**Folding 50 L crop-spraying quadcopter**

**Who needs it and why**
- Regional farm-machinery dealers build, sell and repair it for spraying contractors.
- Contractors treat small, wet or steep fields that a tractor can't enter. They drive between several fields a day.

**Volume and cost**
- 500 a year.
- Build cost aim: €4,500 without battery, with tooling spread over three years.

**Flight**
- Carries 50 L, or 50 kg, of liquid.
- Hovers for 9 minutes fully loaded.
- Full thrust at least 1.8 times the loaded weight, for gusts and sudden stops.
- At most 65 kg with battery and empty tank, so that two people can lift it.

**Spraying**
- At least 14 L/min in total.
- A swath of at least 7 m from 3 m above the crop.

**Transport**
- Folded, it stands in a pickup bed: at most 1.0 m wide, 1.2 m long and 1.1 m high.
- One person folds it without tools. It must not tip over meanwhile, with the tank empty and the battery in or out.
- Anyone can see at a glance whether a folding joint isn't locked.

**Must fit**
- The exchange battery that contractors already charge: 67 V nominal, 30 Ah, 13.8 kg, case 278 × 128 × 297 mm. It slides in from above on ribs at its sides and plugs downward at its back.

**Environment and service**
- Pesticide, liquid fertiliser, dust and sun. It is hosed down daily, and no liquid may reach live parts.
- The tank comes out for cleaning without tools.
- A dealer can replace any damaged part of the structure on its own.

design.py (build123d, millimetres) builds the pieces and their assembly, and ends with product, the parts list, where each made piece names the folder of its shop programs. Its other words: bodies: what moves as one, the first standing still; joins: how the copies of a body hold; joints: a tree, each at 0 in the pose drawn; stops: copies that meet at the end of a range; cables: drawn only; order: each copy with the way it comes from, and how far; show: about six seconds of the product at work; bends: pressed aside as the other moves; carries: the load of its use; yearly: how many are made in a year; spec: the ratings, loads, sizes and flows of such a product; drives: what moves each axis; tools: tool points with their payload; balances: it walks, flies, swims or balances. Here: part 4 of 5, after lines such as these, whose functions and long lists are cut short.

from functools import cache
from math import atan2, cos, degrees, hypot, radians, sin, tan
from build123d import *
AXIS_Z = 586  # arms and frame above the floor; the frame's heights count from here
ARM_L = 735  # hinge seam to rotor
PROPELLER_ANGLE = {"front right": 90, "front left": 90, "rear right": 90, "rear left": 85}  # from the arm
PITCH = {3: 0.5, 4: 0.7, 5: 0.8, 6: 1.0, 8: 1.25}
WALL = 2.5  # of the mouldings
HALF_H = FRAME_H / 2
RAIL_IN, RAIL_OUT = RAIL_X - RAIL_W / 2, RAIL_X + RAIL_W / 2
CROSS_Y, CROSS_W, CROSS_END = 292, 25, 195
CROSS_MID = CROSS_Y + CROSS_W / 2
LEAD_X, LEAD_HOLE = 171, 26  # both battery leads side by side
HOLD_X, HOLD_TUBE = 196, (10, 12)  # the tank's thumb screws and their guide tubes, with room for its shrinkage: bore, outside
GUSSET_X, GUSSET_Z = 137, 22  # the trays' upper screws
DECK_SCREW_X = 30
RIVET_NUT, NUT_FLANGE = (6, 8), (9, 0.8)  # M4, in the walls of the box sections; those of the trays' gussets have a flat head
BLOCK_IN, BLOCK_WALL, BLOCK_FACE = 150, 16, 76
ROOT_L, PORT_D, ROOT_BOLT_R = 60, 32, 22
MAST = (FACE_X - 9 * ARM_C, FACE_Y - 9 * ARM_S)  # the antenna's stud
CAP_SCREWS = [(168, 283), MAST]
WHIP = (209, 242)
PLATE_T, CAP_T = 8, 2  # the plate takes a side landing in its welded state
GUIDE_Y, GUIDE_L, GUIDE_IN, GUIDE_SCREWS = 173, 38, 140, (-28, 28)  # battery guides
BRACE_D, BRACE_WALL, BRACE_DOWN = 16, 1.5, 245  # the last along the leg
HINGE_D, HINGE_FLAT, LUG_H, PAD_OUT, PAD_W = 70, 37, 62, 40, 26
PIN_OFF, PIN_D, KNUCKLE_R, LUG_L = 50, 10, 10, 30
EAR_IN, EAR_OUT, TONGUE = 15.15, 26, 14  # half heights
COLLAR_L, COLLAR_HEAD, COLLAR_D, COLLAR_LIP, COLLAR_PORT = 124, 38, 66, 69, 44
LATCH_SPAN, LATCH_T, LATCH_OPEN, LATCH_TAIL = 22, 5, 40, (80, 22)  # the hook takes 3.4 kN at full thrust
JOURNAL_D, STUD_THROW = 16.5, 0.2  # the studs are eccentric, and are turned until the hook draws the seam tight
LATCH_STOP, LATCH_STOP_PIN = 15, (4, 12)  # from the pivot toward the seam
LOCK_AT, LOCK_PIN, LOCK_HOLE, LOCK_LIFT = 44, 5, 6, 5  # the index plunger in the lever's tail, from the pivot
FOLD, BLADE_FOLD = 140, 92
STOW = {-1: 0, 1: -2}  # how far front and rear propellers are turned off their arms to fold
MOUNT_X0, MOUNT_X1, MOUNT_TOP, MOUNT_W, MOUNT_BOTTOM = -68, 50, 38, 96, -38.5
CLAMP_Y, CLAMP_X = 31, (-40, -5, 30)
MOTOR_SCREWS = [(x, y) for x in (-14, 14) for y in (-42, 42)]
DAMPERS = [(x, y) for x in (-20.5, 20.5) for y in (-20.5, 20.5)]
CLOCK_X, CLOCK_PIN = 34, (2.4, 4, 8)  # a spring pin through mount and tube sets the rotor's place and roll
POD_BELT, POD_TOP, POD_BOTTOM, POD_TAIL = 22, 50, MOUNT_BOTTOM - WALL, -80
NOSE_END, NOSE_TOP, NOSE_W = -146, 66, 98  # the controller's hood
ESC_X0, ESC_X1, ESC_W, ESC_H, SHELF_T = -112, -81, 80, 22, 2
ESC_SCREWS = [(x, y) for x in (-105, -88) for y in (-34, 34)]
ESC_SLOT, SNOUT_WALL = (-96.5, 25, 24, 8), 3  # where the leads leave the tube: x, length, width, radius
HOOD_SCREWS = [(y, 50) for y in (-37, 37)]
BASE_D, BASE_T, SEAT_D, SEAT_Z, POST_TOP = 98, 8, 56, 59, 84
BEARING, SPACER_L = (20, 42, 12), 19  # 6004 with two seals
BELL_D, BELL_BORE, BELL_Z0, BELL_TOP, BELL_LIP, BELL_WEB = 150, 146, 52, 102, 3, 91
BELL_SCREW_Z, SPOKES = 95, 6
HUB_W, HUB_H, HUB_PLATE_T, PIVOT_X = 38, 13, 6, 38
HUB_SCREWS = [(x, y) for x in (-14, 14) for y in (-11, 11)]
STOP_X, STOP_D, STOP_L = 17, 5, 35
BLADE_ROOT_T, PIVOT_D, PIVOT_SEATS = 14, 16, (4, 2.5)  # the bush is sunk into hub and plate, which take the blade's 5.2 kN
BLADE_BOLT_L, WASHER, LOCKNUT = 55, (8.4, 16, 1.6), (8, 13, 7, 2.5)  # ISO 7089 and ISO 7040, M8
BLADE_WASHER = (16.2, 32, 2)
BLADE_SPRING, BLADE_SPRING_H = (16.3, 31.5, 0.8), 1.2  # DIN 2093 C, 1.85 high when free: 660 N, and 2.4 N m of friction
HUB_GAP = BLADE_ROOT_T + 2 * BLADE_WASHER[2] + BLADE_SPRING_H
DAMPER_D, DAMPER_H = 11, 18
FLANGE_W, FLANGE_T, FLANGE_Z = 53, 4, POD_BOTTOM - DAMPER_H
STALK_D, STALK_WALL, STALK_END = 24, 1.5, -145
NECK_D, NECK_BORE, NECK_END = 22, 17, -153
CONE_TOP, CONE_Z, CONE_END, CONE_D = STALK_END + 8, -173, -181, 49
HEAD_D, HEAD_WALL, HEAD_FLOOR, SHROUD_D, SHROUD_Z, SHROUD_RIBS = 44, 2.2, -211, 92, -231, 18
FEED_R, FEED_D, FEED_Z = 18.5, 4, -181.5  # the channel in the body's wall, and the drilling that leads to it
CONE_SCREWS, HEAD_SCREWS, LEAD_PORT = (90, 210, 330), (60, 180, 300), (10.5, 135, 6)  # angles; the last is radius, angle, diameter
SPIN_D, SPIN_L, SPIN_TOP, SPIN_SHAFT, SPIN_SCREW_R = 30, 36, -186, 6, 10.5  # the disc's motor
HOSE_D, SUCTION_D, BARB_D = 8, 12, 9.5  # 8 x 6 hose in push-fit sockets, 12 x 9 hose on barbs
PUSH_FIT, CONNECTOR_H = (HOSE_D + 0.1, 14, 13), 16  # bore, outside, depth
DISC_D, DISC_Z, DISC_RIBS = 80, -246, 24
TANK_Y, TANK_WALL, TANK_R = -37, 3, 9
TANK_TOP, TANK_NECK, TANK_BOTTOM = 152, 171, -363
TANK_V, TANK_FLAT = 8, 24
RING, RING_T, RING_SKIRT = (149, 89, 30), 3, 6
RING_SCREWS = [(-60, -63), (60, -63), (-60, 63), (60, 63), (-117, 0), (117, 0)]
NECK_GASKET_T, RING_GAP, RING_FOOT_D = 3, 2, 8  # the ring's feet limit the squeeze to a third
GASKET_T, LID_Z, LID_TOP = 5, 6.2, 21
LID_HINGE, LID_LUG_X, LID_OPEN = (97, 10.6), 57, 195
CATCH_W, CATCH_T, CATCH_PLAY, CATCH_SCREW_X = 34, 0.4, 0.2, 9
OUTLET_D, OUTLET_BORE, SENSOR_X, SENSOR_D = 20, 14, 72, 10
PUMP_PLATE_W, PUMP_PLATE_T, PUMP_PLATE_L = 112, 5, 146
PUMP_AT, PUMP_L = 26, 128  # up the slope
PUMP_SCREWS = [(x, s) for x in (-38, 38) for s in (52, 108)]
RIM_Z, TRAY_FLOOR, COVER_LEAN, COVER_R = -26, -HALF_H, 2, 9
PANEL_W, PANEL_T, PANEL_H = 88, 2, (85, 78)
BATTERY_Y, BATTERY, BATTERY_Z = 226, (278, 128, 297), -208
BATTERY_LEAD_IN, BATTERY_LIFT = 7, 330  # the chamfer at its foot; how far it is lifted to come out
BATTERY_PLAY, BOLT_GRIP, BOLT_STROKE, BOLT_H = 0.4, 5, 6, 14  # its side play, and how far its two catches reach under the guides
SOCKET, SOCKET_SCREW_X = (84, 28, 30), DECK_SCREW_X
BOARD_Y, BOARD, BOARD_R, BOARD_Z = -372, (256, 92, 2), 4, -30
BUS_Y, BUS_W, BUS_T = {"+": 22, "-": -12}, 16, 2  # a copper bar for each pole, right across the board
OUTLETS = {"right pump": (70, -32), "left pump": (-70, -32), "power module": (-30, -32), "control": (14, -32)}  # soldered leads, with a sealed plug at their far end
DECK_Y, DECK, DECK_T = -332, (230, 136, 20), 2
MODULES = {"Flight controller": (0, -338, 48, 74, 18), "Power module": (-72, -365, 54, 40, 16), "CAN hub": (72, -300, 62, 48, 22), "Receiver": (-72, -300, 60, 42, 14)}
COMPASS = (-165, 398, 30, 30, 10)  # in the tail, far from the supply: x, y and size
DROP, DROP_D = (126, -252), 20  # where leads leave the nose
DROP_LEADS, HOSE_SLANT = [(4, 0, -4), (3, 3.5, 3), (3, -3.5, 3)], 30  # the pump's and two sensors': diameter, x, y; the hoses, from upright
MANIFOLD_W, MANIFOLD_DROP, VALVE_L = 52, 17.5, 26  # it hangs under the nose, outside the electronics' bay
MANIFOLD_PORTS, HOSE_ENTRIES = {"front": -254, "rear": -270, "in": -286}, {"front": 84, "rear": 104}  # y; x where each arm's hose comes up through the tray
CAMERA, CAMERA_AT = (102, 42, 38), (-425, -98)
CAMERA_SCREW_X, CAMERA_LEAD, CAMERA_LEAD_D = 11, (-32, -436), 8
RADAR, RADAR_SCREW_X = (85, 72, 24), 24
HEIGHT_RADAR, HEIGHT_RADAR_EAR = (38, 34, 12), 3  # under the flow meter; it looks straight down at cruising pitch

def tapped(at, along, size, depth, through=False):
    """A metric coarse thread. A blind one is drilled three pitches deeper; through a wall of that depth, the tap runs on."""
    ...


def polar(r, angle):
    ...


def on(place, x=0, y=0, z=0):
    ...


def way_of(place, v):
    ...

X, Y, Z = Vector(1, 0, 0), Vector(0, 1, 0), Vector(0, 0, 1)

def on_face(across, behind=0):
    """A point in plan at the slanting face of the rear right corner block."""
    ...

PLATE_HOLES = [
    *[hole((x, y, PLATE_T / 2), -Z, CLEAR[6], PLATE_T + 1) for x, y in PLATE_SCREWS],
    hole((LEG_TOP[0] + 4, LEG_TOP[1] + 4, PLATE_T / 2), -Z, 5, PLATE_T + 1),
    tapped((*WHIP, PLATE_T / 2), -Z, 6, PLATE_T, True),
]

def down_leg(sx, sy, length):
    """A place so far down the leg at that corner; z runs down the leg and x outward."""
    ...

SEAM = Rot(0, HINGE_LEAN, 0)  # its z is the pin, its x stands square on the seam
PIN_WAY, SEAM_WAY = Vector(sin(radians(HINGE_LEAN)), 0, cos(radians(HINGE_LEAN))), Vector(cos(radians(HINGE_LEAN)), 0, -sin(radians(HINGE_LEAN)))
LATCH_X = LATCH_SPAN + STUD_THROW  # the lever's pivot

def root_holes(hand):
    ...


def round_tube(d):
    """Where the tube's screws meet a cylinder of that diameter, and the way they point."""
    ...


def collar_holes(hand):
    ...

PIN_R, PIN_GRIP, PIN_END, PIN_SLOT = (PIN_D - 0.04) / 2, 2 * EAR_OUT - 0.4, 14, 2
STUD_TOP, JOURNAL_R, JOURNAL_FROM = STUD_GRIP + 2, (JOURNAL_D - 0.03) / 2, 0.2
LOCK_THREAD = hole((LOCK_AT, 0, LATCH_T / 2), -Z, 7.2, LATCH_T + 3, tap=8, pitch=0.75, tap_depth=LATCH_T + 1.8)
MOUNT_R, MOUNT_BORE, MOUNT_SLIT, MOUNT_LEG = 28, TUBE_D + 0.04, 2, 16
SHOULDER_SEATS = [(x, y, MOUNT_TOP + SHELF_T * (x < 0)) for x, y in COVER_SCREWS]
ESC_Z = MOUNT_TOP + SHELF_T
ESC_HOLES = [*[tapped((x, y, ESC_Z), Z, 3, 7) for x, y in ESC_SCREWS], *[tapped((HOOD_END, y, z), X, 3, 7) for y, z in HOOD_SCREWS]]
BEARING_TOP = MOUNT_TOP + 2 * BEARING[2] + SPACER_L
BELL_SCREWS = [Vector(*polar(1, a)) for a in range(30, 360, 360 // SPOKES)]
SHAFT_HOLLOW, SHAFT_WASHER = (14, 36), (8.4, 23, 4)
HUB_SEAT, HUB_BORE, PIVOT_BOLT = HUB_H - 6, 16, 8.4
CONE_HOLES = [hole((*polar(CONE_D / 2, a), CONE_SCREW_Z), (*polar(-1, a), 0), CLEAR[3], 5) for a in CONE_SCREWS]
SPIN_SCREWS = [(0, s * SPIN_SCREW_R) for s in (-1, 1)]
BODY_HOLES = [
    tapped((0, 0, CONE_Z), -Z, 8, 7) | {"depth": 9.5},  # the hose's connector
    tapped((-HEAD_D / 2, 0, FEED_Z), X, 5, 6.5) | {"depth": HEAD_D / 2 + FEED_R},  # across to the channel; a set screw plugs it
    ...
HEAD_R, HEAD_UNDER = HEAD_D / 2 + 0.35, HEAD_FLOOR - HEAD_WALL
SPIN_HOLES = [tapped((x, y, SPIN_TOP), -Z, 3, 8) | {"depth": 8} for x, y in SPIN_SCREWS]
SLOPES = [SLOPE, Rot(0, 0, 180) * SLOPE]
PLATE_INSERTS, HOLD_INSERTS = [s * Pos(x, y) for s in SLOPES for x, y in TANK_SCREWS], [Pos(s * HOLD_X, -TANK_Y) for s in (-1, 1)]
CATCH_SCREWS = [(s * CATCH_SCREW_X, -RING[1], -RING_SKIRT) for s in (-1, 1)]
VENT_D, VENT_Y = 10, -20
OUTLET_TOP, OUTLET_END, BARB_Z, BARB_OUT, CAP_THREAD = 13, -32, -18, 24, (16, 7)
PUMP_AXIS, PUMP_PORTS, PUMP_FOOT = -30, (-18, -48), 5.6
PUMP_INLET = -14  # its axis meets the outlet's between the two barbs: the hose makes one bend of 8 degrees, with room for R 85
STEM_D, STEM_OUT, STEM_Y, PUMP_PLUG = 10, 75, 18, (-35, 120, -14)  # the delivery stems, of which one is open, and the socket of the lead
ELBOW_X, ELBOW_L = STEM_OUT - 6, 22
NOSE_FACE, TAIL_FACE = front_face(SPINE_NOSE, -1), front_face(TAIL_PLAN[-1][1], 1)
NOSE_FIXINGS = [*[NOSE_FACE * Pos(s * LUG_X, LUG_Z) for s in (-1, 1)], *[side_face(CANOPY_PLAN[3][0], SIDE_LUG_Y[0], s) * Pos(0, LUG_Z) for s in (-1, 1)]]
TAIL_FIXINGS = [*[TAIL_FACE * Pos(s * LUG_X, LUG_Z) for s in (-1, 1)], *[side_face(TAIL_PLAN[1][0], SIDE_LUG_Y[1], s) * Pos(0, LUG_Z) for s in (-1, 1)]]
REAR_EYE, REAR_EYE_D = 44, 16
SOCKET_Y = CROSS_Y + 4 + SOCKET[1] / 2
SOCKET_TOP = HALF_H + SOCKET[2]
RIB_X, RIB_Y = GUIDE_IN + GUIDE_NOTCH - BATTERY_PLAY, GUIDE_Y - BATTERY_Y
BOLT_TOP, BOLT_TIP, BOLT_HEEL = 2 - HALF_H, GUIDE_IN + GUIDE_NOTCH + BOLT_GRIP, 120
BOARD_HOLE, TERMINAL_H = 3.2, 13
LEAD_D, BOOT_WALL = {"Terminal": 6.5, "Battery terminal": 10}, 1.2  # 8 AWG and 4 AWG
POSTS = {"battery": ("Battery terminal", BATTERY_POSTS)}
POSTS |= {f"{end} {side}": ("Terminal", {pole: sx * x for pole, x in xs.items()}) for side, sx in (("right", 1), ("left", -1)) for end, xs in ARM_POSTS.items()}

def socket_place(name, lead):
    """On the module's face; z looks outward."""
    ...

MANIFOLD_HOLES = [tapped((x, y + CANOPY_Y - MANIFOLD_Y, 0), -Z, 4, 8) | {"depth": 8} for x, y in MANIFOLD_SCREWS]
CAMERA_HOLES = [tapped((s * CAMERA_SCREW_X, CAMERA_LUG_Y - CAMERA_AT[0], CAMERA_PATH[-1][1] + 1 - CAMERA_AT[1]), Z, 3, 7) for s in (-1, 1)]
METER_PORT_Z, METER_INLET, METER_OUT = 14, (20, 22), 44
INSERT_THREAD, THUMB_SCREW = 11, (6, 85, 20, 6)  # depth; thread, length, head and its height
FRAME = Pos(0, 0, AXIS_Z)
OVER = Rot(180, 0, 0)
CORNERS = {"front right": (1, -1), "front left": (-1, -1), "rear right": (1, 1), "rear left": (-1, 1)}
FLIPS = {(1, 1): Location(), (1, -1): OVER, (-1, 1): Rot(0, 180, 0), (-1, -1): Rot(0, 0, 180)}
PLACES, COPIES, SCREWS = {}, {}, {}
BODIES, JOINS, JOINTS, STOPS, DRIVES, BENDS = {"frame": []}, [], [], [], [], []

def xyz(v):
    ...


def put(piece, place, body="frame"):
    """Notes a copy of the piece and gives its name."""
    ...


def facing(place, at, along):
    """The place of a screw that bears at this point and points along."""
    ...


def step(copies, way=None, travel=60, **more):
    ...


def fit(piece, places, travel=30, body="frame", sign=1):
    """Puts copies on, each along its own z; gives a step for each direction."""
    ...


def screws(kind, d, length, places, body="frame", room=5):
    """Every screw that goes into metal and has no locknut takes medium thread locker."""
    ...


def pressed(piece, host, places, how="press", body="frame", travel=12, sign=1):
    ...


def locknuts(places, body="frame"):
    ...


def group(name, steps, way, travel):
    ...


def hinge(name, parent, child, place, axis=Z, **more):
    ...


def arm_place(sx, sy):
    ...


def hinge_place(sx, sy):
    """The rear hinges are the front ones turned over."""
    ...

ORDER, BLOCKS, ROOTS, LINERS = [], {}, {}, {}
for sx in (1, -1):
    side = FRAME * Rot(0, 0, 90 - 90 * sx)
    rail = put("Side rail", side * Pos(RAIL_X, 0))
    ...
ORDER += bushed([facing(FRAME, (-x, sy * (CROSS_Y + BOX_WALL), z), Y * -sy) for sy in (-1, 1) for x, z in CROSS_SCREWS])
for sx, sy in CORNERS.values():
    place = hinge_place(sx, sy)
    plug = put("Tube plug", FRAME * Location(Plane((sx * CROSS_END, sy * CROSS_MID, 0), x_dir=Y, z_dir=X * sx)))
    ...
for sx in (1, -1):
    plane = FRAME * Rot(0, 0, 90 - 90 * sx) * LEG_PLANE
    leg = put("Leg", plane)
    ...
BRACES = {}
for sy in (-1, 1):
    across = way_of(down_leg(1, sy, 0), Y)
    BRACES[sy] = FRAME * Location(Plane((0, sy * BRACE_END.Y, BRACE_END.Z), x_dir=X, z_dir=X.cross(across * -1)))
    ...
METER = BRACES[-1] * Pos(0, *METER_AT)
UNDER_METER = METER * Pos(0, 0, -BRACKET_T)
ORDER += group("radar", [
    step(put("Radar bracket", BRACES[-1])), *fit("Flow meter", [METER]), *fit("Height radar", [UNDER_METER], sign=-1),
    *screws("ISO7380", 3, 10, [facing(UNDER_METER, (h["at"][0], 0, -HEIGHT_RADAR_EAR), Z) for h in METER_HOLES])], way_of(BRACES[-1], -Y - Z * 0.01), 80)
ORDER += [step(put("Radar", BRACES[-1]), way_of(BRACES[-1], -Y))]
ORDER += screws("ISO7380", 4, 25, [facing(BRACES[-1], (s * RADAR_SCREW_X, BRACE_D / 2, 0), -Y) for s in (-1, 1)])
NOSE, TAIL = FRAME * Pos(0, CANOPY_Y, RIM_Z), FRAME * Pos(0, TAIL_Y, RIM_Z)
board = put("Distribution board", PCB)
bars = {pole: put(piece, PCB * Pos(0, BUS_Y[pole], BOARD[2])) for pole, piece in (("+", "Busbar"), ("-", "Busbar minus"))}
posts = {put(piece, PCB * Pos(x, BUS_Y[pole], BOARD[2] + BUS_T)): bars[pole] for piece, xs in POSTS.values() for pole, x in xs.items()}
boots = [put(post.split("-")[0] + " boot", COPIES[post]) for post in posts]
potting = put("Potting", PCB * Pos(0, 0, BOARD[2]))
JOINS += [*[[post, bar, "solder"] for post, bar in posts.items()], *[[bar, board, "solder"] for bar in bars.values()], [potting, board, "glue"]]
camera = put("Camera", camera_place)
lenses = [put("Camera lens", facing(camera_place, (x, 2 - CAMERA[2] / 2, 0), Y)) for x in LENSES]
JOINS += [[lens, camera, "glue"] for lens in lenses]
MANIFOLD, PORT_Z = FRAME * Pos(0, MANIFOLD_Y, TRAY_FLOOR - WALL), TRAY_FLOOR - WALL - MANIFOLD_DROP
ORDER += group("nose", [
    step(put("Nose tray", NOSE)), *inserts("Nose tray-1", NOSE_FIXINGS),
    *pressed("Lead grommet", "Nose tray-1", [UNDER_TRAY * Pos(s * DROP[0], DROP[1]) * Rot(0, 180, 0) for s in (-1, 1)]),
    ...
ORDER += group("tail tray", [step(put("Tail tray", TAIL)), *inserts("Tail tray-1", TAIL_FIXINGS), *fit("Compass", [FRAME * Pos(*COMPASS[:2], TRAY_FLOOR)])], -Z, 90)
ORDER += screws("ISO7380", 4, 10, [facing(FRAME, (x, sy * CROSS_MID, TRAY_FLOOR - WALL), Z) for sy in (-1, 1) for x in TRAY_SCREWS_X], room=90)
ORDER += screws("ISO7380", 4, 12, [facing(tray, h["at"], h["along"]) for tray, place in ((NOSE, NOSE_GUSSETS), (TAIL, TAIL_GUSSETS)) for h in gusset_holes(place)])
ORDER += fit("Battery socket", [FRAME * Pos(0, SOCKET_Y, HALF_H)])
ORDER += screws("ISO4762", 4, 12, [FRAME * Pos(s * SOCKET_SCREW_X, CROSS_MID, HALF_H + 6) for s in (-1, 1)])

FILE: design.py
# ---------------------------------------------------------------- arms
def motor_steps(pod, corner):
    arm, rotor = corner + " arm", corner + " rotor"
    spin = pod * Rot(0, 0, PROPELLER_ANGLE[corner])
    base, stator = put("Motor base", pod, arm), put("Stator", pod, arm)
    bell, shaft, magnets = put("Bell top", spin, rotor), put("Motor shaft", spin, rotor), put("Magnet ring", spin, rotor)
    upper, lower = [[put("Bearing outer ring", pod * Pos(0, 0, z), arm), put("Bearing inner ring", pod * Pos(0, 0, z), rotor)] for z in (BEARING_TOP - BEARING[2], MOUNT_TOP)]
    between = pod * Pos(0, 0, MOUNT_TOP + BEARING[2])
    JOINS.extend([[stator, base, "glue"], [shaft, bell, "press"]])  # retaining compound; the shaft is also clamped by its screw
    hinge(rotor, arm, rotor, pod * Pos(0, 0, BEARING_TOP))
    DRIVES.append({"joint": rotor, "by": [stator, magnets], "rated": 17, "peak": 37, "speed": 13200})  # 0.21 N m an ampere: 80 A and 175 A in the phases; 2,200 rpm
    return [
        step(base), step(upper, -Z), step([put("Outer spacer", between, arm), put("Inner spacer", between, rotor)], -Z), step(lower, -Z), step(stator, Z),
        *group(corner + " bell", [step(bell), step(shaft, Z, 80), step(magnets, -Z),
                                  *screws("ISO7380", 3, 8, [facing(spin, v * BELL_D / 2 + Z * BELL_SCREW_Z, -v) for v in BELL_SCREWS], rotor)], Z, 80),
        *fit("Shaft washer", [spin * Pos(0, 0, MOUNT_TOP) * OVER], 10, rotor),
        *screws("ISO7380", 8, 16, [spin * Pos(0, 0, MOUNT_TOP - SHAFT_WASHER[2]) * OVER], rotor),  # it carries no torque
    ]


def atomiser_steps(pod, corner):
    arm, disc = corner + " arm", corner + " disc"
    flange, stalk, cone = put("Stalk flange", pod * Pos(0, 0, FLANGE_Z - FLANGE_T), arm), put("Stalk", pod * Pos(0, 0, STALK_END), arm), put("Stalk cone", pod, arm)
    motor = [put("Disc motor", pod, arm), put("Disc motor rotor", pod, disc)]
    JOINS.extend([[stalk, flange, "weld"], [stalk, cone, "weld"]])  # TIG fillets
    hinge(disc, arm, disc, pod * Pos(0, 0, HEAD_FLOOR))
    DRIVES.append({"joint": disc, "by": motor, "rated": 0.14, "peak": 0.25, "speed": 90000})  # 15,000 rpm dry; 4 L/min at 10,000 take 0.112 N m
    return [
        *group(corner + " stalk", [step(stalk), step(flange, Z, 10), step(cone, -Z, 20), *pressed("Cable bush", flange, [pod * Pos(0, 0, FLANGE_Z)], body=arm)], -Z, 20),
        *screws("ISO7380", 4, 10, [facing(pod, (x, y, FLANGE_Z - FLANGE_T), Z) for x, y in DAMPERS], arm),
        *group(corner + " head", [
            step(put("Atomiser body", pod, arm)), step(motor, -Z, 40), *screws("ISO7380", 3, 20, [pod * Pos(x, y, CONE_Z) for x, y in SPIN_SCREWS], arm),
            *fit("Feed plug", [facing(pod, (0.2 - HEAD_D / 2, 0, FEED_Z), X)], 10, arm), *fit("Hose connector", [pod * Pos(0, 0, CONE_Z)], 10, arm),  # both with thread sealant
            step(put("Atomiser head", pod, arm), -Z, 40), *screws("ISO7380", 3, 8, [facing(pod, (*polar(FEED_R, a), HEAD_UNDER), Z) for a in HEAD_SCREWS], arm),
            step(put("Atomiser disc", pod, disc), -Z, 30), *screws("ISO7380", 3, 8, [facing(pod, (0, 0, DISC_Z + 2), Z)], disc)], -Z, 30),
        *screws("ISO7380", 3, 8, [facing(pod, h["at"], h["along"]) for h in CONE_HOLES], arm),
    ]


def propeller_steps(pod, corner, turn):
    """The propeller is built and balanced on the bench; its locknuts then lie in the bell's windows."""
    rotor, top = corner + " rotor", pod * Rot(0, 0, PROPELLER_ANGLE[corner]) * Pos(0, 0, BELL_TOP)
    hub, washer_t = put("Propeller hub", top, rotor), BLADE_WASHER[2]
    pivots = [top * Rot(0, 0, a) * Pos(PIVOT_X, 0, HUB_H) for a in (0, 180)]
    pins = [put("Blade stop pin", pivot * Pos(STOP_X - PIVOT_X, 0, -HUB_H), rotor) for pivot in pivots]
    steps = [step(hub), step(pins, Z, 30)]
    for k, (pivot, pin) in enumerate(zip(pivots, pins), 1):
        name = f"{corner} blade {k}"
        washers = [put("Blade washer", pivot * Pos(0, 0, z), rotor) for z in (0, washer_t + BLADE_ROOT_T)]
        blade = put("Blade" if turn > 0 else "Blade clockwise", pivot * Pos(0, 0, washer_t + BLADE_ROOT_T / 2), name)
        bush, spring = put("Blade bush", pivot * Pos(0, 0, -PIVOT_SEATS[0]), rotor), put("Blade spring", pivot * Pos(0, 0, HUB_GAP - BLADE_SPRING_H), rotor)
        JOINS.append([pin, hub, "press"])
        hinge(name, rotor, name, pivot, range=[-BLADE_FOLD, BLADE_FOLD], holds_by=[washers[1], blade])
        STOPS.extend({"joint": name, "at": a, "between": [blade, pin]} for a in (-BLADE_FOLD, BLADE_FOLD))
        steps += [step(copy, Z, 30) for copy in (bush, washers[0], blade, washers[1], spring)]
    heads = [p * Pos(0, 0, HUB_GAP + HUB_PLATE_T) for p in pivots]
    steps += fit("Hub plate", [top * Pos(0, 0, HUB_H + HUB_GAP)], 20, rotor) + fit("Washer M8", heads, 10, rotor)
    steps += fit("Blade bolt", [p * Pos(0, 0, WASHER[2]) for p in heads], BLADE_BOLT_L + 5, rotor) + locknuts([p * OVER * Pos(0, 0, HUB_H) for p in pivots], rotor)
    return group(corner + " propeller", steps, Z, 30) + screws("ISO4762", 5, 16, [top * Pos(x, y, HUB_SEAT) for x, y in HUB_SCREWS], rotor)


def unlocked(corner):
    return {corner + " lock": LOCK_LIFT}


def stowed(corner):
    """The latch open and the blades side by side, ready for the arm to fold."""
    sx, sy = CORNERS[corner]
    return unlocked(corner) | {corner + " latch": LATCH_OPEN, corner + " rotor": 90 - PROPELLER_ANGLE[corner] + sx * STOW[sy], corner + " blade 1": BLADE_FOLD, corner + " blade 2": -BLADE_FOLD}


def before_folding(corner):
    """On each side the rear arm folds first, so that the front atomiser passes over it."""
    rear = corner.replace("front", "rear")
    return stowed(corner) if corner == rear else stowed(rear) | {rear + " fold": FOLD} | stowed(corner)


PROPELLERS = []
for corner, (sx, sy) in CORNERS.items():
    arm, place, seam = corner + " arm", arm_place(sx, sy), hinge_place(sx, sy)
    pod, out, pivot = place * Pos(ARM_L, 0), way_of(place, X), seam * Pos(0, sx * PIN_OFF) * SEAM
    collar, tube, mount = put("Hinge collar" + " rear" * (sy > 0) + " left" * (sx < 0), seam, arm), put("Arm tube", place, arm), put("Motor mount", pod, arm)
    bushes = [put("Hinge bush", pivot * turn * Pos(0, 0, TONGUE), arm) for turn in (Location(), OVER)]
    latch_side = sx * sy  # across the arm, away from the pin
    latch, lock, outward = corner + " latch", corner + " lock", way_of(place, Y * latch_side)
    studs = {body: place * Location(Plane((x, latch_side * PAD_OUT, 0), x_dir=X, z_dir=Y * latch_side)) for body, x in (("frame", -LATCH_SPAN), (arm, LATCH_SPAN))}
    catch, fulcrum = [put("Latch stud", stud, body) for body, stud in studs.items()]
    lever_place, lock_place = place * Location(Plane((LATCH_X, latch_side * (PAD_OUT + LATCH_T / 2), 0), x_dir=X, z_dir=-Y)), studs[arm] * Pos(STUD_THROW + LOCK_AT, 0, LATCH_T)
    lever, plunger, lock_pin = put("Latch lever", lever_place, latch), put("Lock plunger", lock_place, latch), put("Lock plunger pin", lock_place, lock)
    stop = put("Latch stop pin", studs[arm] * Pos(STUD_THROW - LATCH_STOP, 0, LATCH_T - LATCH_STOP_PIN[1]), arm)
    JOINS += [[tube, collar, "glue"], [mount, tube, "clamp"], [stop, collar, "press"], *[[bush, collar, "press"] for bush in bushes]]
    # Every arm is held open by its latch and folded by the lips of its clip's liner; only the one that bears its weight is named
    hinge(corner + " fold", "frame", arm, pivot, Z * sx, range=[0, FOLD], after=before_folding(corner), holds_by=[lever, catch] if sy > 0 else [LINERS[sx, sy], tube])
    hinge(latch, arm, latch, lever_place, -Z, range=[0, LATCH_OPEN], after=unlocked(corner), holds_by=[lock_pin, collar])
    hinge(lock, latch, lock, lock_place, type="slide", range=[0, LOCK_LIFT], holds_by=[lock_pin, plunger])
    STOPS += [{"joint": corner + " fold", "at": 0, "between": [collar, ROOTS[sx, sy]]}, {"joint": corner + " fold", "at": FOLD, "between": [tube, LINERS[sx, sy]]},
              {"joint": latch, "at": 0, "between": [lever, catch]}, {"joint": latch, "at": LATCH_OPEN, "between": [lever, stop]},
              *[{"joint": lock, "at": lift, "between": [lock_pin, plunger]} for lift in (0, LOCK_LIFT)]]
    hood = put("Controller hood", pod, arm)
    ORDER += group(arm, [
        step(tube), step(mount, out, 220),
        *pressed("Clock pin", mount, [facing(pod, (CLOCK_X, 0, -MOUNT_R), Z)], body=arm),
        *screws("ISO7380", 4, 16, [facing(pod, (x, CLAMP_Y, -8), Z) for x in CLAMP_X], arm),
        # The controller's leads are fed down the tube's slot, and it follows them onto its sealant
        *group(corner + " controller", [step(put("Controller shelf", pod * Pos(0, 0, MOUNT_TOP), arm)), step(put("Motor controller", pod, arm), Z, 20),
                                        *screws("ISO7380", 3, 8, [facing(pod, (x, y, MOUNT_TOP), Z) for x, y in ESC_SCREWS], arm)], Z, 40),
        step(put("Pod shoulder", pod, arm), Z, 50), *[s for x, y, z in SHOULDER_SEATS for s in screws("ISO7380", 4, 8 + z - MOUNT_TOP, [pod * Pos(x, y, z + 2)], arm)],
        *group(corner + " motor", motor_steps(pod, corner), Z, 30),
        *screws("ISO4762", 5, 12, [facing(pod, (x, y, MOUNT_TOP - 5), Z) for x, y in MOTOR_SCREWS], arm),
        step(hood, -out, ARM_L),
        *screws("ISO7380", 3, 8, [facing(pod, (NOSE_END, y, z), X) for y, z in HOOD_SCREWS], arm),
        *pressed("Cable bush", mount, [facing(pod, (0, 0, -MOUNT_R), Z)], body=arm),
        step(put("Pod tub", pod, arm), -Z, 80), *fit("Damper", [pod * Pos(x, y, POD_BOTTOM) for x, y in DAMPERS], 15, arm, -1),
        *atomiser_steps(pod, corner),
        *group(corner + " collar", [step(collar), *[step(bush, way_of(COPIES[bush], Z), 15) for bush in bushes], step(stop, outward, 15)], -out, 100),
        *screws("ISO7380", 5, 10, [facing(seam, *seat) for seat in round_tube(COLLAR_D)], arm),
    ], way_of(seam, SEAM_WAY), 60)
    upright = pivot * (OVER if sy > 0 else Location())
    ORDER += fit("Hinge pin", [upright * Pos(0, 0, EAR_OUT)], 80) + locknuts([upright * OVER * Pos(0, 0, EAR_OUT)])
    ORDER += [{"put": [lever], "path": [xyz(outward * 6), [0, 0, 90]]}, *[step(copy, outward, 20) for copy in (catch, fulcrum, [plunger, lock_pin])]]
    ORDER += [s for body, stud in studs.items() for s in screws("ISO7380", 6, 25, [stud * Pos(0, 0, STUD_TOP)], body)]
    PROPELLERS += propeller_steps(pod, corner, sx * sy)

# ---------------------------------------------------------------- covers
# The arms' leads and hoses are now drawn through the open corner blocks and the rails, their lugs screwed on the posts and the boots pulled over; only then is the frame closed.
for sx, sy in CORNERS.values():
    ORDER += [step(put("Corner cap", FRAME * Pos(0, 0, HALF_H + CAP_T / 2) * FLIPS[sx, sy]), Z)]
    tops = [FRAME * Pos(sx * x, sy * y, HALF_H + CAP_T) for x, y in CAP_SCREWS]
    ORDER += screws("ISO7380", 6, 12, tops if sy > 0 else tops[:1])
    if sy < 0:
        ORDER += fit("Satellite antenna", tops[1:]) + fit("Radio antenna", [facing(FRAME, (sx * WHIP[0], -WHIP[1], -HALF_H - PLATE_T), Z)], 10)
deck = put("Deck", FRAME * Pos(0, DECK_Y, HALF_H))
ORDER += [step(deck, Z)] + screws("ISO7380", 4, 10, [FRAME * Pos(s * DECK_SCREW_X, -CROSS_MID, HALF_H + DECK_T) for s in (-1, 1)])
units = [put(name, FRAME * Pos(x, y, HALF_H + DECK_T)) for name, (x, y, *size) in MODULES.items()]
JOINS += [*[[unit, deck, "glue"] for unit in units], ["Compass-1", "Tail tray-1", "glue"]]  # double-sided foam tape
ORDER += [step(units, Z, 30)]
seal = put("Canopy seal", NOSE)
JOINS.append([seal, "Nose tray-1", "glue"])
ORDER += [step(seal, Z, 100)]
ORDER += [step(put("Canopy", NOSE), Z, 150), *fit("Nose panel", [NOSE * NOSE_FACE])]
eye = TAIL * TAIL_FACE * Pos(0, REAR_EYE)
ORDER += group("tail", [
    step(put("Tail cover", TAIL)), *fit("Tail panel", [TAIL * TAIL_FACE]), *fit("Rear camera", [eye * Pos(0, 0, PANEL_T)]),
    *fit("Camera nut", [eye * Pos(0, 0, -WALL) * OVER])], Z, 150)
for cover, fixings in ((NOSE, NOSE_FIXINGS), (TAIL, TAIL_FIXINGS)):
    ORDER += screws("ISO7380", 3, 8, [cover * f * Pos(0, 0, PANEL_T) for f in fixings[:2]]) + screws("ISO7380", 3, 6, [cover * f for f in fixings[2:]])

# ---------------------------------------------------------------- tank and battery
TANK = FRAME * Pos(0, TANK_Y, HALF_H)
LID = TANK * Pos(0, 0, TANK_NECK + RING_GAP)
FLOOR = TANK * Pos(0, 0, TANK_BOTTOM)
PUMPS = {name: TANK * slope * Pos(0, PUMP_AT, -PUMP_PLATE_T) for name, slope in zip(("rear pump", "front pump"), SLOPES)}
tank, neck_ring, gasket = put("Tank", TANK), put("Neck ring", LID), put("Lid gasket", LID * Pos(0, 0, RING_T))
lid, lid_catch, vent = put("Lid", LID, "lid"), put("Lid catch", LID), put("Vent valve", LID * Pos(0, VENT_Y, LID_TOP), "lid")
lid_pins = [put("Lid pin", facing(LID, (s * (LID_LUG_X - 7), *LID_HINGE), X * -s)) for s in (-1, 1)]
steps = [step(tank), *pressed("Tank insert", tank, [TANK * p for p in PLATE_INSERTS + HOLD_INSERTS], travel=20, sign=-1), step(put("Pump plate", TANK), -Z, 40)]
steps += screws("ISO7380", 6, 14, [TANK * p * Pos(0, 0, -PUMP_PLATE_T) * OVER for p in PLATE_INSERTS])
steps += fit("Outlet", [FLOOR], 30, sign=-1) + fit("Outlet nut", [FLOOR * Pos(0, 0, TANK_WALL)], 560) + fit("Strainer", [FLOOR], 100, sign=-1)
steps += fit("Level sensor", [FLOOR * Pos(SENSOR_X, 0)], 60, sign=-1) + fit("Sensor nut", [FLOOR * Pos(SENSOR_X, 0, TANK_WALL)], 560)
ELBOWS = {}
for name, pump in PUMPS.items():
    parts = [put("Pump", pump), put("Pump rotor", pump * Pos(0, 0, PUMP_AXIS), name)]
    hinge(name, "frame", name, pump * Pos(0, 60, PUMP_AXIS), Y)
    DRIVES.append({"joint": name, "by": parts, "rated": 0.35, "peak": 0.6, "speed": 21000})
    steps += [{"put": parts, "path": [xyz(way_of(pump, Y * 15)), xyz(way_of(pump, Z * -40))]}]  # its barb slides into the suction hose
    steps += screws("ISO7380", 4, 10, [facing(pump, (x, y, -PUMP_FOOT), Z) for x, y in PUMP_SCREWS])
    ELBOWS[name] = pump * Pos(0, STEM_Y, PUMP_PORTS[0]) * Rot(0 if name == "front pump" else 210, 0, 0)  # both look forward
    elbow = put("Hose elbow", ELBOWS[name])
    JOINS.append([elbow, parts[0], "press"])  # its collet holds it
    steps += [step(elbow, way_of(pump, -X), 20)]
steps += fit("Neck gasket", [TANK * Pos(0, 0, TANK_NECK)], 10)
steps += group("neck ring", [
    step(neck_ring), step(gasket, Z, 10), step(lid_catch, Z, 40),
    *screws("ISO7380", 3, 8, [facing(LID, Vector(at) - Y * CATCH_T, Y) for at in CATCH_SCREWS]),
    *fit("Locknut M3", [facing(LID, Vector(at) + Y * WALL, -Y) for at in CATCH_SCREWS], 10)], Z, 20)
steps += screws("ISO7380", 4, 16, [LID * Pos(x, y, RING_T) for x, y in RING_SCREWS])
steps += [{"put": [put("Locknut M4", facing(LID, (x, y, -RING_GAP - TANK_WALL), Z))], "path": [[0, 0, -12], [-x, -y, 0], [0, 0, 50]]} for x, y in RING_SCREWS]  # in through the mouth
steps += [{"group": "lid", "steps": [step(lid), step(vent, Z, 15)]}, {"put": ["@lid"], "path": [[0, 3, 0], [0, 0, 50]]}]  # nose first, into the catch
steps += [step(pin, way_of(COPIES[pin], Z), 20) for pin in lid_pins]
JOINS += [[gasket, neck_ring, "glue"], [vent, lid, "snap"], *[[pin, neck_ring, "press"] for pin in lid_pins]]
hinge("lid", "frame", "lid", LID * Pos(0, *LID_HINGE), -X, range=[0, LID_OPEN], holds_by=[lid_catch, lid])
STOPS += [{"joint": "lid", "at": 0, "between": [lid, gasket]}, {"joint": "lid", "at": LID_OPEN, "between": [lid, tank]}]
BENDS.append([lid_catch, lid])  # the lid presses it aside in closing; to open, a finger does
battery = put("Battery", FRAME * Pos(0, BATTERY_Y))
bolts = []
for side, sx in (("right", 1), ("left", -1)):
    name, place = f"battery catch {side}", FRAME * Pos(0, GUIDE_Y) * Rot(0, 0, 90 - 90 * sx)
    bolt = put("Battery catch", place, name)
    hinge(name, "frame", name, place * Pos(RIB_X, 0, BOLT_TOP - BOLT_H / 2), -X, type="slide", range=[0, BOLT_STROKE], holds_by=[bolt, battery])
    STOPS += [{"joint": name, "at": stroke, "between": [bolt, battery]} for stroke in (0, BOLT_STROKE)]
    bolts += [{"put": [bolt], "path": [[-sx * BOLT_STROKE, 0, 0], [0, 0, BATTERY_LIFT]]}]  # it rides down with the battery, pushed in, and springs out under the guide
ORDER += group("tank", steps, Z, 520) + fit("Thumb screw", [facing(FRAME, (s * HOLD_X, 0, -HALF_H), Z) for s in (-1, 1)], 90)  # they hold its shoulder on the rails
ORDER += [step(battery, Z, BATTERY_LIFT), *bolts, *PROPELLERS]


# ================================================================ cables and hoses
# Supply rails:
#   Battery, 18 cells, 67 V (76 V full), 180 A in hover and 600 A for seconds: socket -> two 4 AWG leads, tied as a pair in the right rail -> M8 posts -> plus and minus busbars.
#   Arms, 67 V, 45 A each in hover and 150 A for seconds: an M5 post on each busbar -> two 8 AWG leads an arm -> motor controller -> three 10 AWG phase leads -> stator.
#   Atomisers, 67 V, 2.5 A each and 5 A at most: the controller's fused auxiliary outlet -> two 20 AWG leads and a speed wire -> disc motor with its own driver.
#   Pumps, 67 V, 3 A each: fused outlet of the board -> three-core lead -> pump with its own driver; their speed comes by the control lead from the flight controller.
#   12 V, 5 A and 5 V, 3 A: fused outlet -> power module -> flight controller -> CAN hub and receiver.
# Signals: each motor controller, both radars, the compass and the battery -> CAN hub -> flight controller;
#   the flow meter's two pulse wires and the level switch's contact -> the flight controller's own inputs, which give them 5 V;
#   satellite antennas -> flight controller; radio antennas and both cameras -> receiver -> flight controller.
# The motors have no brake or encoder. The radio disarms them; pulling the battery cuts every rail, and its interlock switches its own contacts off.
# Liquid: strainer -> outlet -> two pumps -> flow meter -> manifold -> anti-drip valves -> a hose in each arm -> atomiser. No joint lies under the canopy.
# The board is potted, its posts have boots, and every plug in the nose is sealed; the canopy and the grommets keep the spray out besides.
# The tank lifts out once its thumb screws, the two hoses at the pumps' elbows and the sealed plugs of pumps and level sensor are off, all from below.
# Each arm's leads and hose lie in a loose coil in its tube; the hose's spring pays out and draws back the 110 mm that folding takes.
# They cross the hinge in one braided sleeve, those on the legs are tied on, and the hoses on barbs have ear clips; sleeves, ties, clips and plugs aren't drawn
CABLES = []


def cable(d, finish, *corners):
    """Runs through the corners with bends of 3.2 diameters; a body's name says what carries the corners after it."""
    body, marks = "frame", []
    for c in corners:
        if isinstance(c, str):
            body = c
        else:
            marks.append((body, Vector(c)))
    ways = [(b[1] - a[1]).normalized() for a, b in zip(marks, marks[1:])]
    through = [(*marks[0], ways[0])]
    for (body, at), before, after in zip(marks[1:], ways, ways[1:]):
        turn = before.get_angle(after)
        back = max(3.2 * d * tan(radians(turn / 2)), 2)
        through += [(body, at - before * back, before), (body, at + after * back, after)] if turn > 0.5 else [(body, at, before)]
    through.append((*marks[-1], ways[-1]))
    CABLES.append({"d": d, "finish": finish, "through": [[body, xyz(at), xyz(way)] for body, at, way in through]})


def at(x, y, z):
    return on(FRAME, x, y, z)


def socket(name, lead, out=-1):
    """A point in that lead's socket, or so far out from it."""
    return on(FRAME * Pos(*MODULES[name][:2], HALF_H + DECK_T) * socket_place(name, lead), z=out)


def to_module(name, lead, z=None, lane=-246):
    """Up behind the deck, from the height z, and into the module's rear."""
    end = socket(name, lead)
    return ([] if z is None else [at(end.X, lane, z)]) + [Vector(end.X, lane, end.Z), end]


# Where each lead turns in the nose (y, z), so that they lie side by side
NOSE_LANES = {"battery": {"+": (-266, 2), "-": (-266, -8.5)}, "rear": {"+": (-282, 21), "-": (-275, 21)}, "front": {"+": (-267, 13), "-": (-260, 13)}}
RAIL_TURNS = {"+": -261, "-": -247, "signal": -247, "hose": MANIFOLD_PORTS["rear"]}

SIGNAL_LANES = {"front right": (-247, -5), "front left": (-251, 0), "rear right": (-244, -14), "rear left": (-245, -13)}


def to_post(name, pole):
    """Through the cross member's window to that pole's post."""
    x, z = POSTS[name][1][pole], BOARD_Z + BOARD[2] + BUS_T + TERMINAL_H
    return [at(x, *NOSE_LANES[name.split()[0]][pole]), at(x, -CROSS_Y - CROSS_W - 3, z), at(x, BOARD_Y + BUS_Y[pole] + 21, z)]


def to_valve(sx, end):
    """Aslant through the tray's grommet, and into the anti-drip valve."""
    x, y, run = HOSE_ENTRIES[end], MANIFOLD_PORTS[end], (TRAY_FLOOR - PORT_Z) * tan(radians(HOSE_SLANT))
    return [at(sx * (x + run), y, 2 * TRAY_FLOOR - PORT_Z), at(sx * (x - run), y, PORT_Z), at(sx * (MANIFOLD_W / 2 + VALVE_L - 6), y, PORT_Z)]


def to_outlet(name, z):
    x, y = OUTLETS[name]
    return [at(x, BOARD_Y + y, z), at(x, BOARD_Y + y, BOARD_Z + BOARD[2])]


RED, BLACK, GREY, HOSE = "red rubber", "black rubber", "dark grey rubber", "dark grey plastic"
RAIL_LANE = RAIL_IN + 11.5  # all pass inside the guide tube
LANES = {"+": (-6.5, 9, -5.5, 12), "-": (6.5, 9, 1.5, 13.6), "signal": (7, -8, 2.5, -13), "hose": (-7, -9, -5, -12.8)}  # in the arm, toward the pin and up; in the rail, outward and up
BATTERY_LANES = {"+": 5.2, "-": -5.2}  # up in the rail
COIL_X, COIL_R, COIL_PITCH, COIL_TURNS = 115, 21, 104, 4


def coil(place, y, z):
    """Four corners a turn, from a lane in the tube and back to it."""
    last = 4 * COIL_TURNS
    return [on(place, COIL_X + k * COIL_PITCH / 4, *(polar(COIL_R, degrees(atan2(z, y)) + 90 * k) if 0 < k < last else (y, z))) for k in range(last + 1)]


for corner, (sx, sy) in CORNERS.items():
    arm, place, end = corner + " arm", arm_place(sx, sy), corner.split()[0]
    pod, pin_side = place * Pos(ARM_L, 0), -sx * sy
    for core, (across, up, aside, in_rail) in LANES.items():
        y = pin_side * across
        inner = [on(place, -ROOT_L - BLOCK_WALL - 1 - 5 * (core == "hose" and sy < 0), y, up)]
        if sy > 0:
            inner += [at(sx * (RAIL_LANE + aside), 241 if across > 0 else 236, in_rail), at(sx * (RAIL_LANE + aside), RAIL_TURNS[core], in_rail)]
        if core == "hose":
            inner += [at(sx * 150, -262, -15)] * (sy < 0) + to_valve(sx, end)
            outer = [on(pod, -110, y, up), on(pod, -60, 0, 5), on(pod, 0, 0, 5), on(pod, 0, 0, CONE_Z + CONNECTOR_H - PUSH_FIT[2])]
        elif core == "signal":
            lane, z = SIGNAL_LANES[corner]
            inner += to_module("CAN hub", corner, z, lane)
            outer = [on(pod, -188, y, up), on(pod, -152, 0, 0), on(pod, ESC_SLOT[0] - 7, 0, 0), on(pod, ESC_SLOT[0] - 7, 0, ESC_Z)]
        else:
            inner += to_post(corner, core)
            outer = [on(pod, ESC_SLOT[0], y, up - 2), on(pod, ESC_SLOT[0], y, ESC_Z)]
        d, finish = {"+": (LEAD_D["Terminal"], RED), "-": (LEAD_D["Terminal"], BLACK), "signal": (5, GREY), "hose": (HOSE_D, HOSE)}[core]
        cable(d, finish, *reversed(inner), on(place, -ROOT_L + 4, y, up), arm, on(place, 50, y, up), *coil(place, y, up), *outer)
    for y in (-8, 0, 8):
        cable(5.5, BLACK, arm, on(pod, ESC_X1, y, ESC_Z + 4), on(pod, -66, y, ESC_Z + 4), on(pod, -59, y, SEAT_Z - 5))
    for finish, y, angle in ((RED, 5.5, 115), (BLACK, 8, 135), (GREY, -5.5, 155)):  # the disc's motor: plus, minus and speed
        low, port = polar(6, angle), Vector(*polar(*LEAD_PORT[:2])) + Vector(*polar(1.3, 6 * angle))
        cable(2, finish, arm, on(pod, ESC_SLOT[0] + 8, y, ESC_Z), on(pod, ESC_SLOT[0] + 8, y, 16), on(pod, low[0], y, 16), on(pod, low[0], y, -6), on(pod, *low, -19), on(pod, *low, NECK_END + 4),
              on(pod, port.X, port.Y, NECK_END - 8), on(pod, port.X, port.Y, SPIN_TOP))

for pole, finish in (("+", RED), ("-", BLACK)):
    y, z = SOCKET_Y + 6, BATTERY_LANES[pole]
    cable(LEAD_D["Battery terminal"], finish, at(SOCKET[0] / 2, y, SOCKET_TOP - 14 + z), at(66, y, SOCKET_TOP - 14 + z), at(112, 378, 28 + z), at(LEAD_X, 376, 8 + z), at(LEAD_X, 325, z), at(LEAD_X, 272, z),
          at(RAIL_LANE, 236, z), at(RAIL_LANE, NOSE_LANES["battery"][pole][0], z), *to_post("battery", pole))

for sx, pump_name in ((1, "front pump"), (-1, "rear pump")):
    def by_leg(inward, behind):
        """Up the front leg, on the side that faces the tank."""
        return [on(FRAME * down_leg(sx, -1, length), -inward) + Y * behind for length in (BRACE_DOWN - 12, 95)]

    def drop(k, top):
        d, dx, dy = DROP_LEADS[k]
        return [at(sx * (DROP[0] + dx), DROP[1] + dy, z) for z in (TRAY_FLOOR - 22, top)]

    pump, front, elbow = PUMPS[pump_name], PUMPS["front pump"], ELBOWS[pump_name]
    barb = on(pump, 0, -2, PUMP_INLET)
    knee = barb - way_of(pump, Y) * ((barb.Z - on(FLOOR, z=BARB_Z).Z) / sin(radians(TANK_V)))
    cable(SUCTION_D, HOSE, on(FLOOR, 0, -sx * (BARB_OUT - 11), BARB_Z), knee, barb)
    start = [on(elbow, -ELBOW_X, ELBOW_L - 6)] + [on(elbow, -ELBOW_X, 42), on(front, ELBOW_X, 0, sum(PUMP_PORTS) / 2)] * (sx < 0)
    inlet = [on(METER, sx * METER_INLET[0], METER_INLET[1] + y, METER_PORT_Z) for y in (20, -6)]
    cable(HOSE_D, HOSE, *start, on(front, -sx * ELBOW_X, 70, PUMP_PORTS[0] if sx > 0 else sum(PUMP_PORTS) / 2), *inlet)
    feed = [at(sx * 150, -268, PORT_Z - 6), *[at(sx * x, MANIFOLD_PORTS["in"], PORT_Z) for x in (110, MANIFOLD_W / 2 - 6)]]
    cable(HOSE_D, HOSE, on(METER, sx * (METER_OUT - 6), 0, METER_PORT_Z), on(METER, sx * 62, 0, METER_PORT_Z), on(BRACES[-1], sx * 110, 16, 0), *by_leg(18, 14), *feed)
    under = [on(pump, *PUMP_PLUG), on(pump, -54, *PUMP_PLUG[1:])] + [on(pump, -84, 60, -6), on(FLOOR, -84, 0, -6)] * (sx < 0)
    side = "right" if sx > 0 else "left"
    cable(4, BLACK, *under, on(front, -sx * 62, 150, -6), on(BRACES[-1], sx * 120, 25, 0), *by_leg(8, 22), *drop(0, 14), at(sx * 70, -275, 14), *to_outlet(side + " pump", 14))
    if sx > 0:
        sensors = [([on(BRACES[-1], RADAR[0] / 2 - 9, -20, -14), on(BRACES[-1], 60, -20, -14), on(BRACES[-1], 80, 13, -14)], (1, 20), ("CAN hub", "radar", 24)),
                   ([on(METER, 14, 0, 24), on(METER, 14, 0, 46)], (4, 26), ("Flight controller", "flow meter", 28))]
    else:
        sensors = [([on(FLOOR, SENSOR_X, 0, -15), on(FLOOR, SENSOR_X, 0, -29), on(front, -86, 30, -5), on(front, -70, 160, -4)], (1, 20), ("Flight controller", "level switch", 28)),
                   ([on(UNDER_METER, 0, y, -6) for y in (HEIGHT_RADAR[1] / 2 - 1, 32)] + [on(METER, -60, 34, 0)], (4, 26), ("CAN hub", "height radar", 20))]
    for k, (first, leg_lane, port) in enumerate(sensors, 1):
        cable(3, BLACK, *first, on(BRACES[-1], sx * 130, 20, 6), *by_leg(*leg_lane), *drop(k, port[2]), *to_module(*port))
    mast = [at(sx * x, -y, z) for (x, y), z in ((MAST, HALF_H + CAP_T - 12), (MAST, 10), (on_face(0, BLOCK_WALL + 9), 10))]
    cable(2.5, BLACK, *mast, at(sx * 160, -252, 23), at(sx * 110, -243, 23), *to_module("Flight controller", side + " antenna", 23, -243))
    cable(2.5, BLACK, at(sx * WHIP[0], -WHIP[1], -HALF_H), at(sx * WHIP[0], -WHIP[1], -17), at(sx * 160, -247, -18), at(sx * 130, -243, -18), *to_module("Receiver", side + " whip", -18, -243))

from_tail = [([on(eye, 0, 0, PANEL_T - 26), on(eye, 0, 0, -45), at(-GUSSET_X, 372, 18)], 6, "Receiver", "rear camera"),  # over the gusset and through the left rail
             ([at(-x, SOCKET_Y + 6, SOCKET_TOP - 14) for x in (SOCKET[0] / 2, 70)] + [at(-GUSSET_X, 360, 26)], 0, "CAN hub", "battery"),
             ([at(COMPASS[0], COMPASS[1] - y, TRAY_FLOOR + 5) for y in (COMPASS[3] / 2, 28)], -6, "CAN hub", "compass")]
for first, z, name, lead in from_tail:
    cable(3, BLACK, *first, at(-LEAD_X, 345, z + 8), at(-LEAD_X, 325, z), at(-LEAD_X, 272, z), at(-RAIL_LANE, 236, z), at(-RAIL_LANE, -256, z), *to_module(name, lead, z))
top = socket("Receiver", "camera")
cable(3, BLACK, at(*CAMERA_LEAD, CAMERA_AT[1] + CAMERA[1] / 2), at(*CAMERA_LEAD, top.Z - AXIS_Z + 8), Vector(-35, -335, top.Z + 8), top - Y * 14, top)
top = socket("Power module", "supply")
cable(4, RED, top, top - Y * 30, at(-50, -415, 8), *to_outlet("power module", -8))
top = socket("Flight controller", "control")
cable(3, GREY, top, top - Y * 38, at(14, -412, 0), *to_outlet("control", -14))
for name in ("Power module", "Receiver", "CAN hub"):
    cable(3.5, GREY, socket(name, "Flight controller"), socket("Flight controller", name))


# ================================================================ pieces and product
METAL, PLASTIC, RUBBER, COVER, BLADE_GREY = "#343436 paint", "#38383a plastic", "black rubber", "#e8141c plastic", "#5c5c5e plastic"
ANODISED, BLACKENED, TINNED, FLAKE = "black anodised", "blackened steel", "tinned copper", "#2c2c2e paint"
DISC_MOTOR = "sealed brushless motor 30 x 36, 67 V 180 W, with driver"
PLUNGER = "mini index plunger M8 x 0.75, pin 5, stroke 5, sprung with 5 to 12 N, stainless steel"
ARM_POST, BATTERY_POST = "solder post M5 250 A with screw, cable lug and boot", "solder post M8 350 A, 700 A for 5 s, with screw, cable lug and boot"
PACK = "plug-in lithium battery 18S 67 V 30 Ah with fuse, protection board, thermistor, two sprung catches and touch-proof interlocked contacts"
PUMP = "diaphragm pump with brushless motor 67 V 200 W, 8 L/min, with driver and sealed plug"
MOTOR = "frameless outrunner motor 138 x 25, 36 slots and 42 magnets, 45 rpm/V, 67 V 3000 W, 9 kW for seconds"


def made(folder, material, finish, **more):
    return {"folder": folder, "material": material, "finish": finish, **more}


def bought(name, material, grams, finish, **more):
    return {"bought": name, "material": material, "grams": grams, "finish": finish, **more}


def threads(holes):
    return [{"male": False, "d": h["tap"], "pitch": h.get("pitch", PITCH[h["tap"]]), "from": xyz(h["at"]), "to": xyz(Vector(h["at"]) + Vector(h["along"]) * h["tap_depth"])} for h in holes if "tap" in h]


def stud_thread(d, pitch, z0, z1):
    return {"male": True, "d": d, "pitch": pitch, "from": [0, 0, z0], "to": [0, 0, z1]}


PIECES = {
    "Side rail": made("side_rail", "aluminium 6061-T6", METAL),
    "Cross member": made("cross_member", "aluminium 6061-T6", METAL),
    "Corner block": made("corner_block", "aluminium 6061-T6", METAL),
    "Shear bush": made("shear_bush", "stainless steel 303", "stainless steel"),
    "Guide tube": made("guide_tube", "aluminium 6061-T6", ANODISED),
    "Corner cap": made("corner_cap", "aluminium 5052-H32", METAL),
    "Corner plate": made("corner_plate", "aluminium 6061-T6", METAL, threads=threads(PLATE_HOLES)),
    "Battery guide": made("battery_guide", "PA6-GF30", PLASTIC),
    "Leg": made("leg", "aluminium 6061-T6", METAL),
    "Leg sleeve": made("leg_sleeve", "aluminium 6061-T6", METAL),
    "Leg sleeve mirrored": made("leg_sleeve_mirrored", "aluminium 6061-T6", METAL),
    "Foot": made("foot", "rubber EPDM", RUBBER),
    "Brace clamp": made("brace_clamp", "PA6-GF30", PLASTIC),
    "Brace": made("brace", "aluminium 6061-T6", METAL),
    "Brace sleeve": made("brace_sleeve", "aluminium 6061-T6", METAL),
    "Hinge root": made("hinge_root", "aluminium 6061-T6", METAL, threads=threads(root_holes(1))),
    "Hinge root left": made("hinge_root_left", "aluminium 6061-T6", METAL, threads=threads(root_holes(-1))),
    "Hinge collar": made("hinge_collar", "aluminium 6061-T6", METAL, threads=threads(collar_holes(1))),
    "Hinge collar left": made("hinge_collar_left", "aluminium 6061-T6", METAL, threads=threads(collar_holes(-1))),
    "Hinge collar rear": made("hinge_collar_rear", "aluminium 6061-T6", METAL, threads=threads(collar_holes(1))),
    "Hinge collar rear left": made("hinge_collar_rear_left", "aluminium 6061-T6", METAL, threads=threads(collar_holes(-1))),
    "Hinge pin": made("hinge_pin", "stainless steel 420", "stainless steel", threads=[stud_thread(8, 1.25, -PIN_GRIP, -PIN_GRIP - PIN_END)]),
    "Hinge bush": made("hinge_bush", "acetal (POM)", "white plastic"),
    "Latch stud": made("latch_stud", "stainless steel 420", METAL),
    "Latch lever": made("latch_lever", "stainless steel 420", METAL, threads=threads([LOCK_THREAD])),
    "Arm clip": made("arm_clip", "PA6-GF30", PLASTIC),
    "Clip liner": made("clip_liner", "rubber EPDM", RUBBER),
    "Motor mount": made("motor_mount", "aluminium 6061-T6", ANODISED),
    "Pod tub": made("pod_tub", "ASA", PLASTIC),
    "Pod shoulder": made("pod_shoulder", "ASA", PLASTIC),
    "Controller hood": made("controller_hood", "ASA", PLASTIC),
    "Controller shelf": made("controller_shelf", "aluminium 5052-H32", "aluminium"),
    "Motor base": made("motor_base", "aluminium 6061-T6", ANODISED),
    "Inner spacer": made("inner_spacer", "aluminium 6061-T6", "aluminium"),
    "Outer spacer": made("outer_spacer", "aluminium 6061-T6", "aluminium"),
    "Bell top": made("bell_top", "aluminium 6061-T6", ANODISED),
    "Motor shaft": made("motor_shaft", "stainless steel 303", "stainless steel"),
    "Propeller hub": made("propeller_hub", "aluminium 6061-T6", ANODISED),
    "Hub plate": made("hub_plate", "aluminium 6061-T6", ANODISED),
    "Blade bush": made("blade_bush", "stainless steel 303", "stainless steel"),
    "Stalk flange": made("stalk_flange", "aluminium 6061-T6", METAL),
    "Stalk": made("stalk", "aluminium 6061-T6", METAL),
    "Stalk cone": made("stalk_cone", "aluminium 6061-T6", METAL),
    "Atomiser body": made("atomiser_body", "aluminium 6061-T6", ANODISED, threads=threads(BODY_HOLES)),
    "Atomiser head": made("atomiser_head", "acetal (POM)", PLASTIC),
    "Atomiser disc": made("atomiser_disc", "acetal (POM)", PLASTIC),
    "Tank": made("tank", "HDPE", "#d4d4d6 plastic"),
    "Neck ring": made("neck_ring", "PA6-GF30", PLASTIC),
    "Neck gasket": made("neck_gasket", "foam", RUBBER),
    "Lid gasket": made("lid_gasket", "foam", RUBBER),
    "Lid": made("lid", "PA6-GF30", PLASTIC),
    "Lid catch": made("lid_catch", "stainless spring steel 301", BLACKENED, flexible=True),
    "Pump plate": made("pump_plate", "aluminium 5052-H32", METAL),
    "Canopy": made("canopy", "ASA", COVER),
    "Tail cover": made("tail_cover", "ASA", COVER),
    "Nose panel": made("nose_panel", "ASA", PLASTIC),
    "Tail panel": made("tail_panel", "ASA", PLASTIC),
    "Nose tray": made("nose_tray", "PA6-GF30", PLASTIC),
    "Tail tray": made("tail_tray", "PA6-GF30", PLASTIC),
    "Distribution board": made("distribution_board", "FR4", "green plastic"),
    "Busbar": made("busbar", "copper", TINNED),
    "Busbar minus": made("busbar_minus", "copper", TINNED),
    "Deck": made("deck", "aluminium 5052-H32", ANODISED),
    "Camera bracket": made("camera_bracket", "aluminium 5052-H32", METAL),
    "Radar bracket": made("radar_bracket", "aluminium 5052-H32", METAL),
    "Arm tube": bought("carbon-fibre tube 50 x 46, cut to length, chamfered and drilled", "carbon fibre", 350, "#4a4a4d paint"),
    "Rivet nut": bought("blind rivet nut M4 with small countersunk head, for a 6 mm hole", "steel", 1, "zinc steel", threads=[stud_thread(4, 0.7, 0, -RIVET_NUT[1]) | {"male": False}]),
    "Flanged rivet nut": bought("blind rivet nut M4 with flat head, for a 6 mm hole", "steel", 1.3, "zinc steel", threads=[stud_thread(4, 0.7, NUT_FLANGE[1], -RIVET_NUT[1]) | {"male": False}]),
    "Lead grommet": bought("push-in membrane grommet for a 20 mm hole, IP67, pierced for three leads", "rubber EPDM", 1.7, RUBBER),
    "Hose grommet": bought("push-in membrane grommet for a 20 mm hole, IP67, pierced for one hose", "rubber EPDM", 1.6, RUBBER),
    "Camera grommet": bought("push-in membrane grommet for an 8 mm hole, IP67, pierced for one lead", "rubber EPDM", 0.4, RUBBER),
    "Canopy seal": bought("self-adhesive closed-cell EPDM sponge strip, 4 thick, cut to length", "foam", 4, RUBBER),
    "Potting": bought("clear two-part silicone potting compound, re-enterable, poured", "silicone", 95, "clear"),
    "Cable bush": bought("push-in rubber cable grommet for a 20 mm hole", "rubber EPDM", 1, RUBBER),
    "Lead sleeve": bought("push-in rubber cable sleeve for a 26 mm hole, 25 long", "rubber EPDM", 5, RUBBER),
    "Window plug": bought("push-in rectangular blanking grommet 36 x 52", "rubber EPDM", 6, RUBBER),
    "Tube plug": bought("ribbed end plug for box section 76 x 25", "LDPE", 6, PLASTIC),
    "Motor controller": bought("field-oriented motor controller 18S 80 V 200 A, CAN, potted, with finned heat sink and fused auxiliary outlet", "aluminium", 300, METAL, threads=threads(ESC_HOLES)),
    "Stator": bought(MOTOR, "electrical steel", 1250, "copper"),
    "Magnet ring": bought(MOTOR, "steel", 520, METAL),
    "Blade": bought("folding propeller blade 56 x 20 inch, anticlockwise", "carbon-filled nylon", 340, BLADE_GREY),
    "Blade clockwise": bought("folding propeller blade 56 x 20 inch, clockwise", "carbon-filled nylon", 340, BLADE_GREY),
    "Damper": bought("vibration bobbin M4 male-female 11 x 18", "steel", 6, PLASTIC, threads=[stud_thread(4, 0.7, 0, 9.5), stud_thread(4, 0.7, -DAMPER_H, 8 - DAMPER_H) | {"male": False}]),
    "Disc motor": bought(DISC_MOTOR, "aluminium", 72, "aluminium", threads=threads(SPIN_HOLES)),
    "Disc motor rotor": bought(DISC_MOTOR, "stainless steel", 33, "stainless steel", threads=threads([tapped((0, 0, DISC_Z + 4), Z, 3, 7)])),
    "Pump": bought(PUMP, "PP", 480, PLASTIC),
    "Pump rotor": bought(PUMP, "stainless steel", 140, "stainless steel"),
    "Hose connector": bought("push-fit stud connector M8 for 8 mm hose, FKM seal", "stainless steel", 11, "stainless steel", threads=[stud_thread(8, 1.25, 0, -5)]),
    "Hose elbow": bought("push-fit elbow, 10 mm stem to 8 mm hose, FKM seals", "acetal", 6, PLASTIC),
    "Outlet": bought("bulkhead outlet tee M20 x 1.5 with FKM gasket, two 9.5 mm barbs and M16 x 1.5 drain", "PP", 12, PLASTIC,
                     threads=[stud_thread(OUTLET_D, 1.5, 0, OUTLET_TOP), stud_thread(CAP_THREAD[0], 1.5, OUTLET_END, OUTLET_END + CAP_THREAD[1] + 1) | {"male": False}]),
    "Outlet nut": bought("backnut M20 x 1.5", "PP", 3, PLASTIC, threads=[stud_thread(OUTLET_D, 1.5, 0, 7) | {"male": False}]),
    "Strainer": bought("drain cap M16 x 1.5 with FKM seal and 50 mesh strainer tube", "PP", 10, PLASTIC, threads=[stud_thread(CAP_THREAD[0], 1.5, OUTLET_END, OUTLET_END + CAP_THREAD[1])]),
    "Level sensor": bought("liquid level switch M10 x 1 with gasket and sealed plug, 5 V", "PP", 14, PLASTIC, threads=[stud_thread(SENSOR_D, 1, 0, 14)]),
    "Tank insert": bought("blind knurled and grooved heat-set insert M6, 12 x 13, with 16 mm flange", "brass", 9, "brass", threads=[stud_thread(6, 1, 0, INSERT_THREAD) | {"male": False}]),
    "Thumb screw": bought("knurled thumb screw M6 x 85 with nylon locking patch", "stainless steel", 32, BLACKENED, threads=[stud_thread(6, 1, -60, -THUMB_SCREW[1])]),
    "Vent valve": bought("snap-in tank vent valve 10", "PP", 2, PLASTIC),
    "Battery": bought(PACK, "lithium cells", 13780, "#2e2e30 plastic"),
    "Battery catch": bought(PACK, "aluminium", 10, ANODISED),
    "Battery socket": bought("anti-spark battery connector with floating pins, guide pins and interlock, 80 V 300 A, 600 A for 5 s", "PA6-GF30", 170, PLASTIC),
    "Terminal": bought(ARM_POST, "brass", 14, "brass"),
    "Terminal boot": bought(ARM_POST, "silicone", 1.8, RUBBER),
    "Battery terminal": bought(BATTERY_POST, "brass", 32, "brass"),
    "Battery terminal boot": bought(BATTERY_POST, "silicone", 2.4, RUBBER),
    "Flight controller": bought("agricultural flight controller 5 V with gyroscopes, barometer, RTK, two flow-pulse inputs and a level-switch input, IP67", "aluminium", 90, METAL),
    "Compass": bought("three-axis compass 5 V, CAN, potted", "ABS", 12, PLASTIC),
    "Power module": bought("power module 80 V to 12 V 5 A and 5 V 3 A, potted", "aluminium", 55, METAL),
    "CAN hub": bought("CAN hub 12 V, 9 ports, IP67", "ABS", 45, PLASTIC),
    "Receiver": bought("radio and video receiver 12 V 2.4 GHz, IP67", "aluminium", 60, METAL),
    "Manifold": bought("twin push-fit tee block for 8 mm hose", "acetal", 45, PLASTIC, threads=threads(MANIFOLD_HOLES)),
    "Check valve": bought("anti-drip check valve 0.3 bar, 8 mm stem and push-fit socket", "acetal", 5, PLASTIC),
    "Satellite antenna": bought("helical RTK antenna with hollow M6 stud and MMCX lead", "ABS", 35, PLASTIC, threads=[stud_thread(6, 1, 0, -12)]),
    "Radio antenna": bought("whip antenna 2.4 GHz with M6 stud", "ABS", 12, PLASTIC, threads=[stud_thread(6, 1, 0, -5)]),
    "Camera": bought("1080p camera 12 V with two LED lamps", "aluminium", 110, "#242426 plastic", threads=threads(CAMERA_HOLES)),
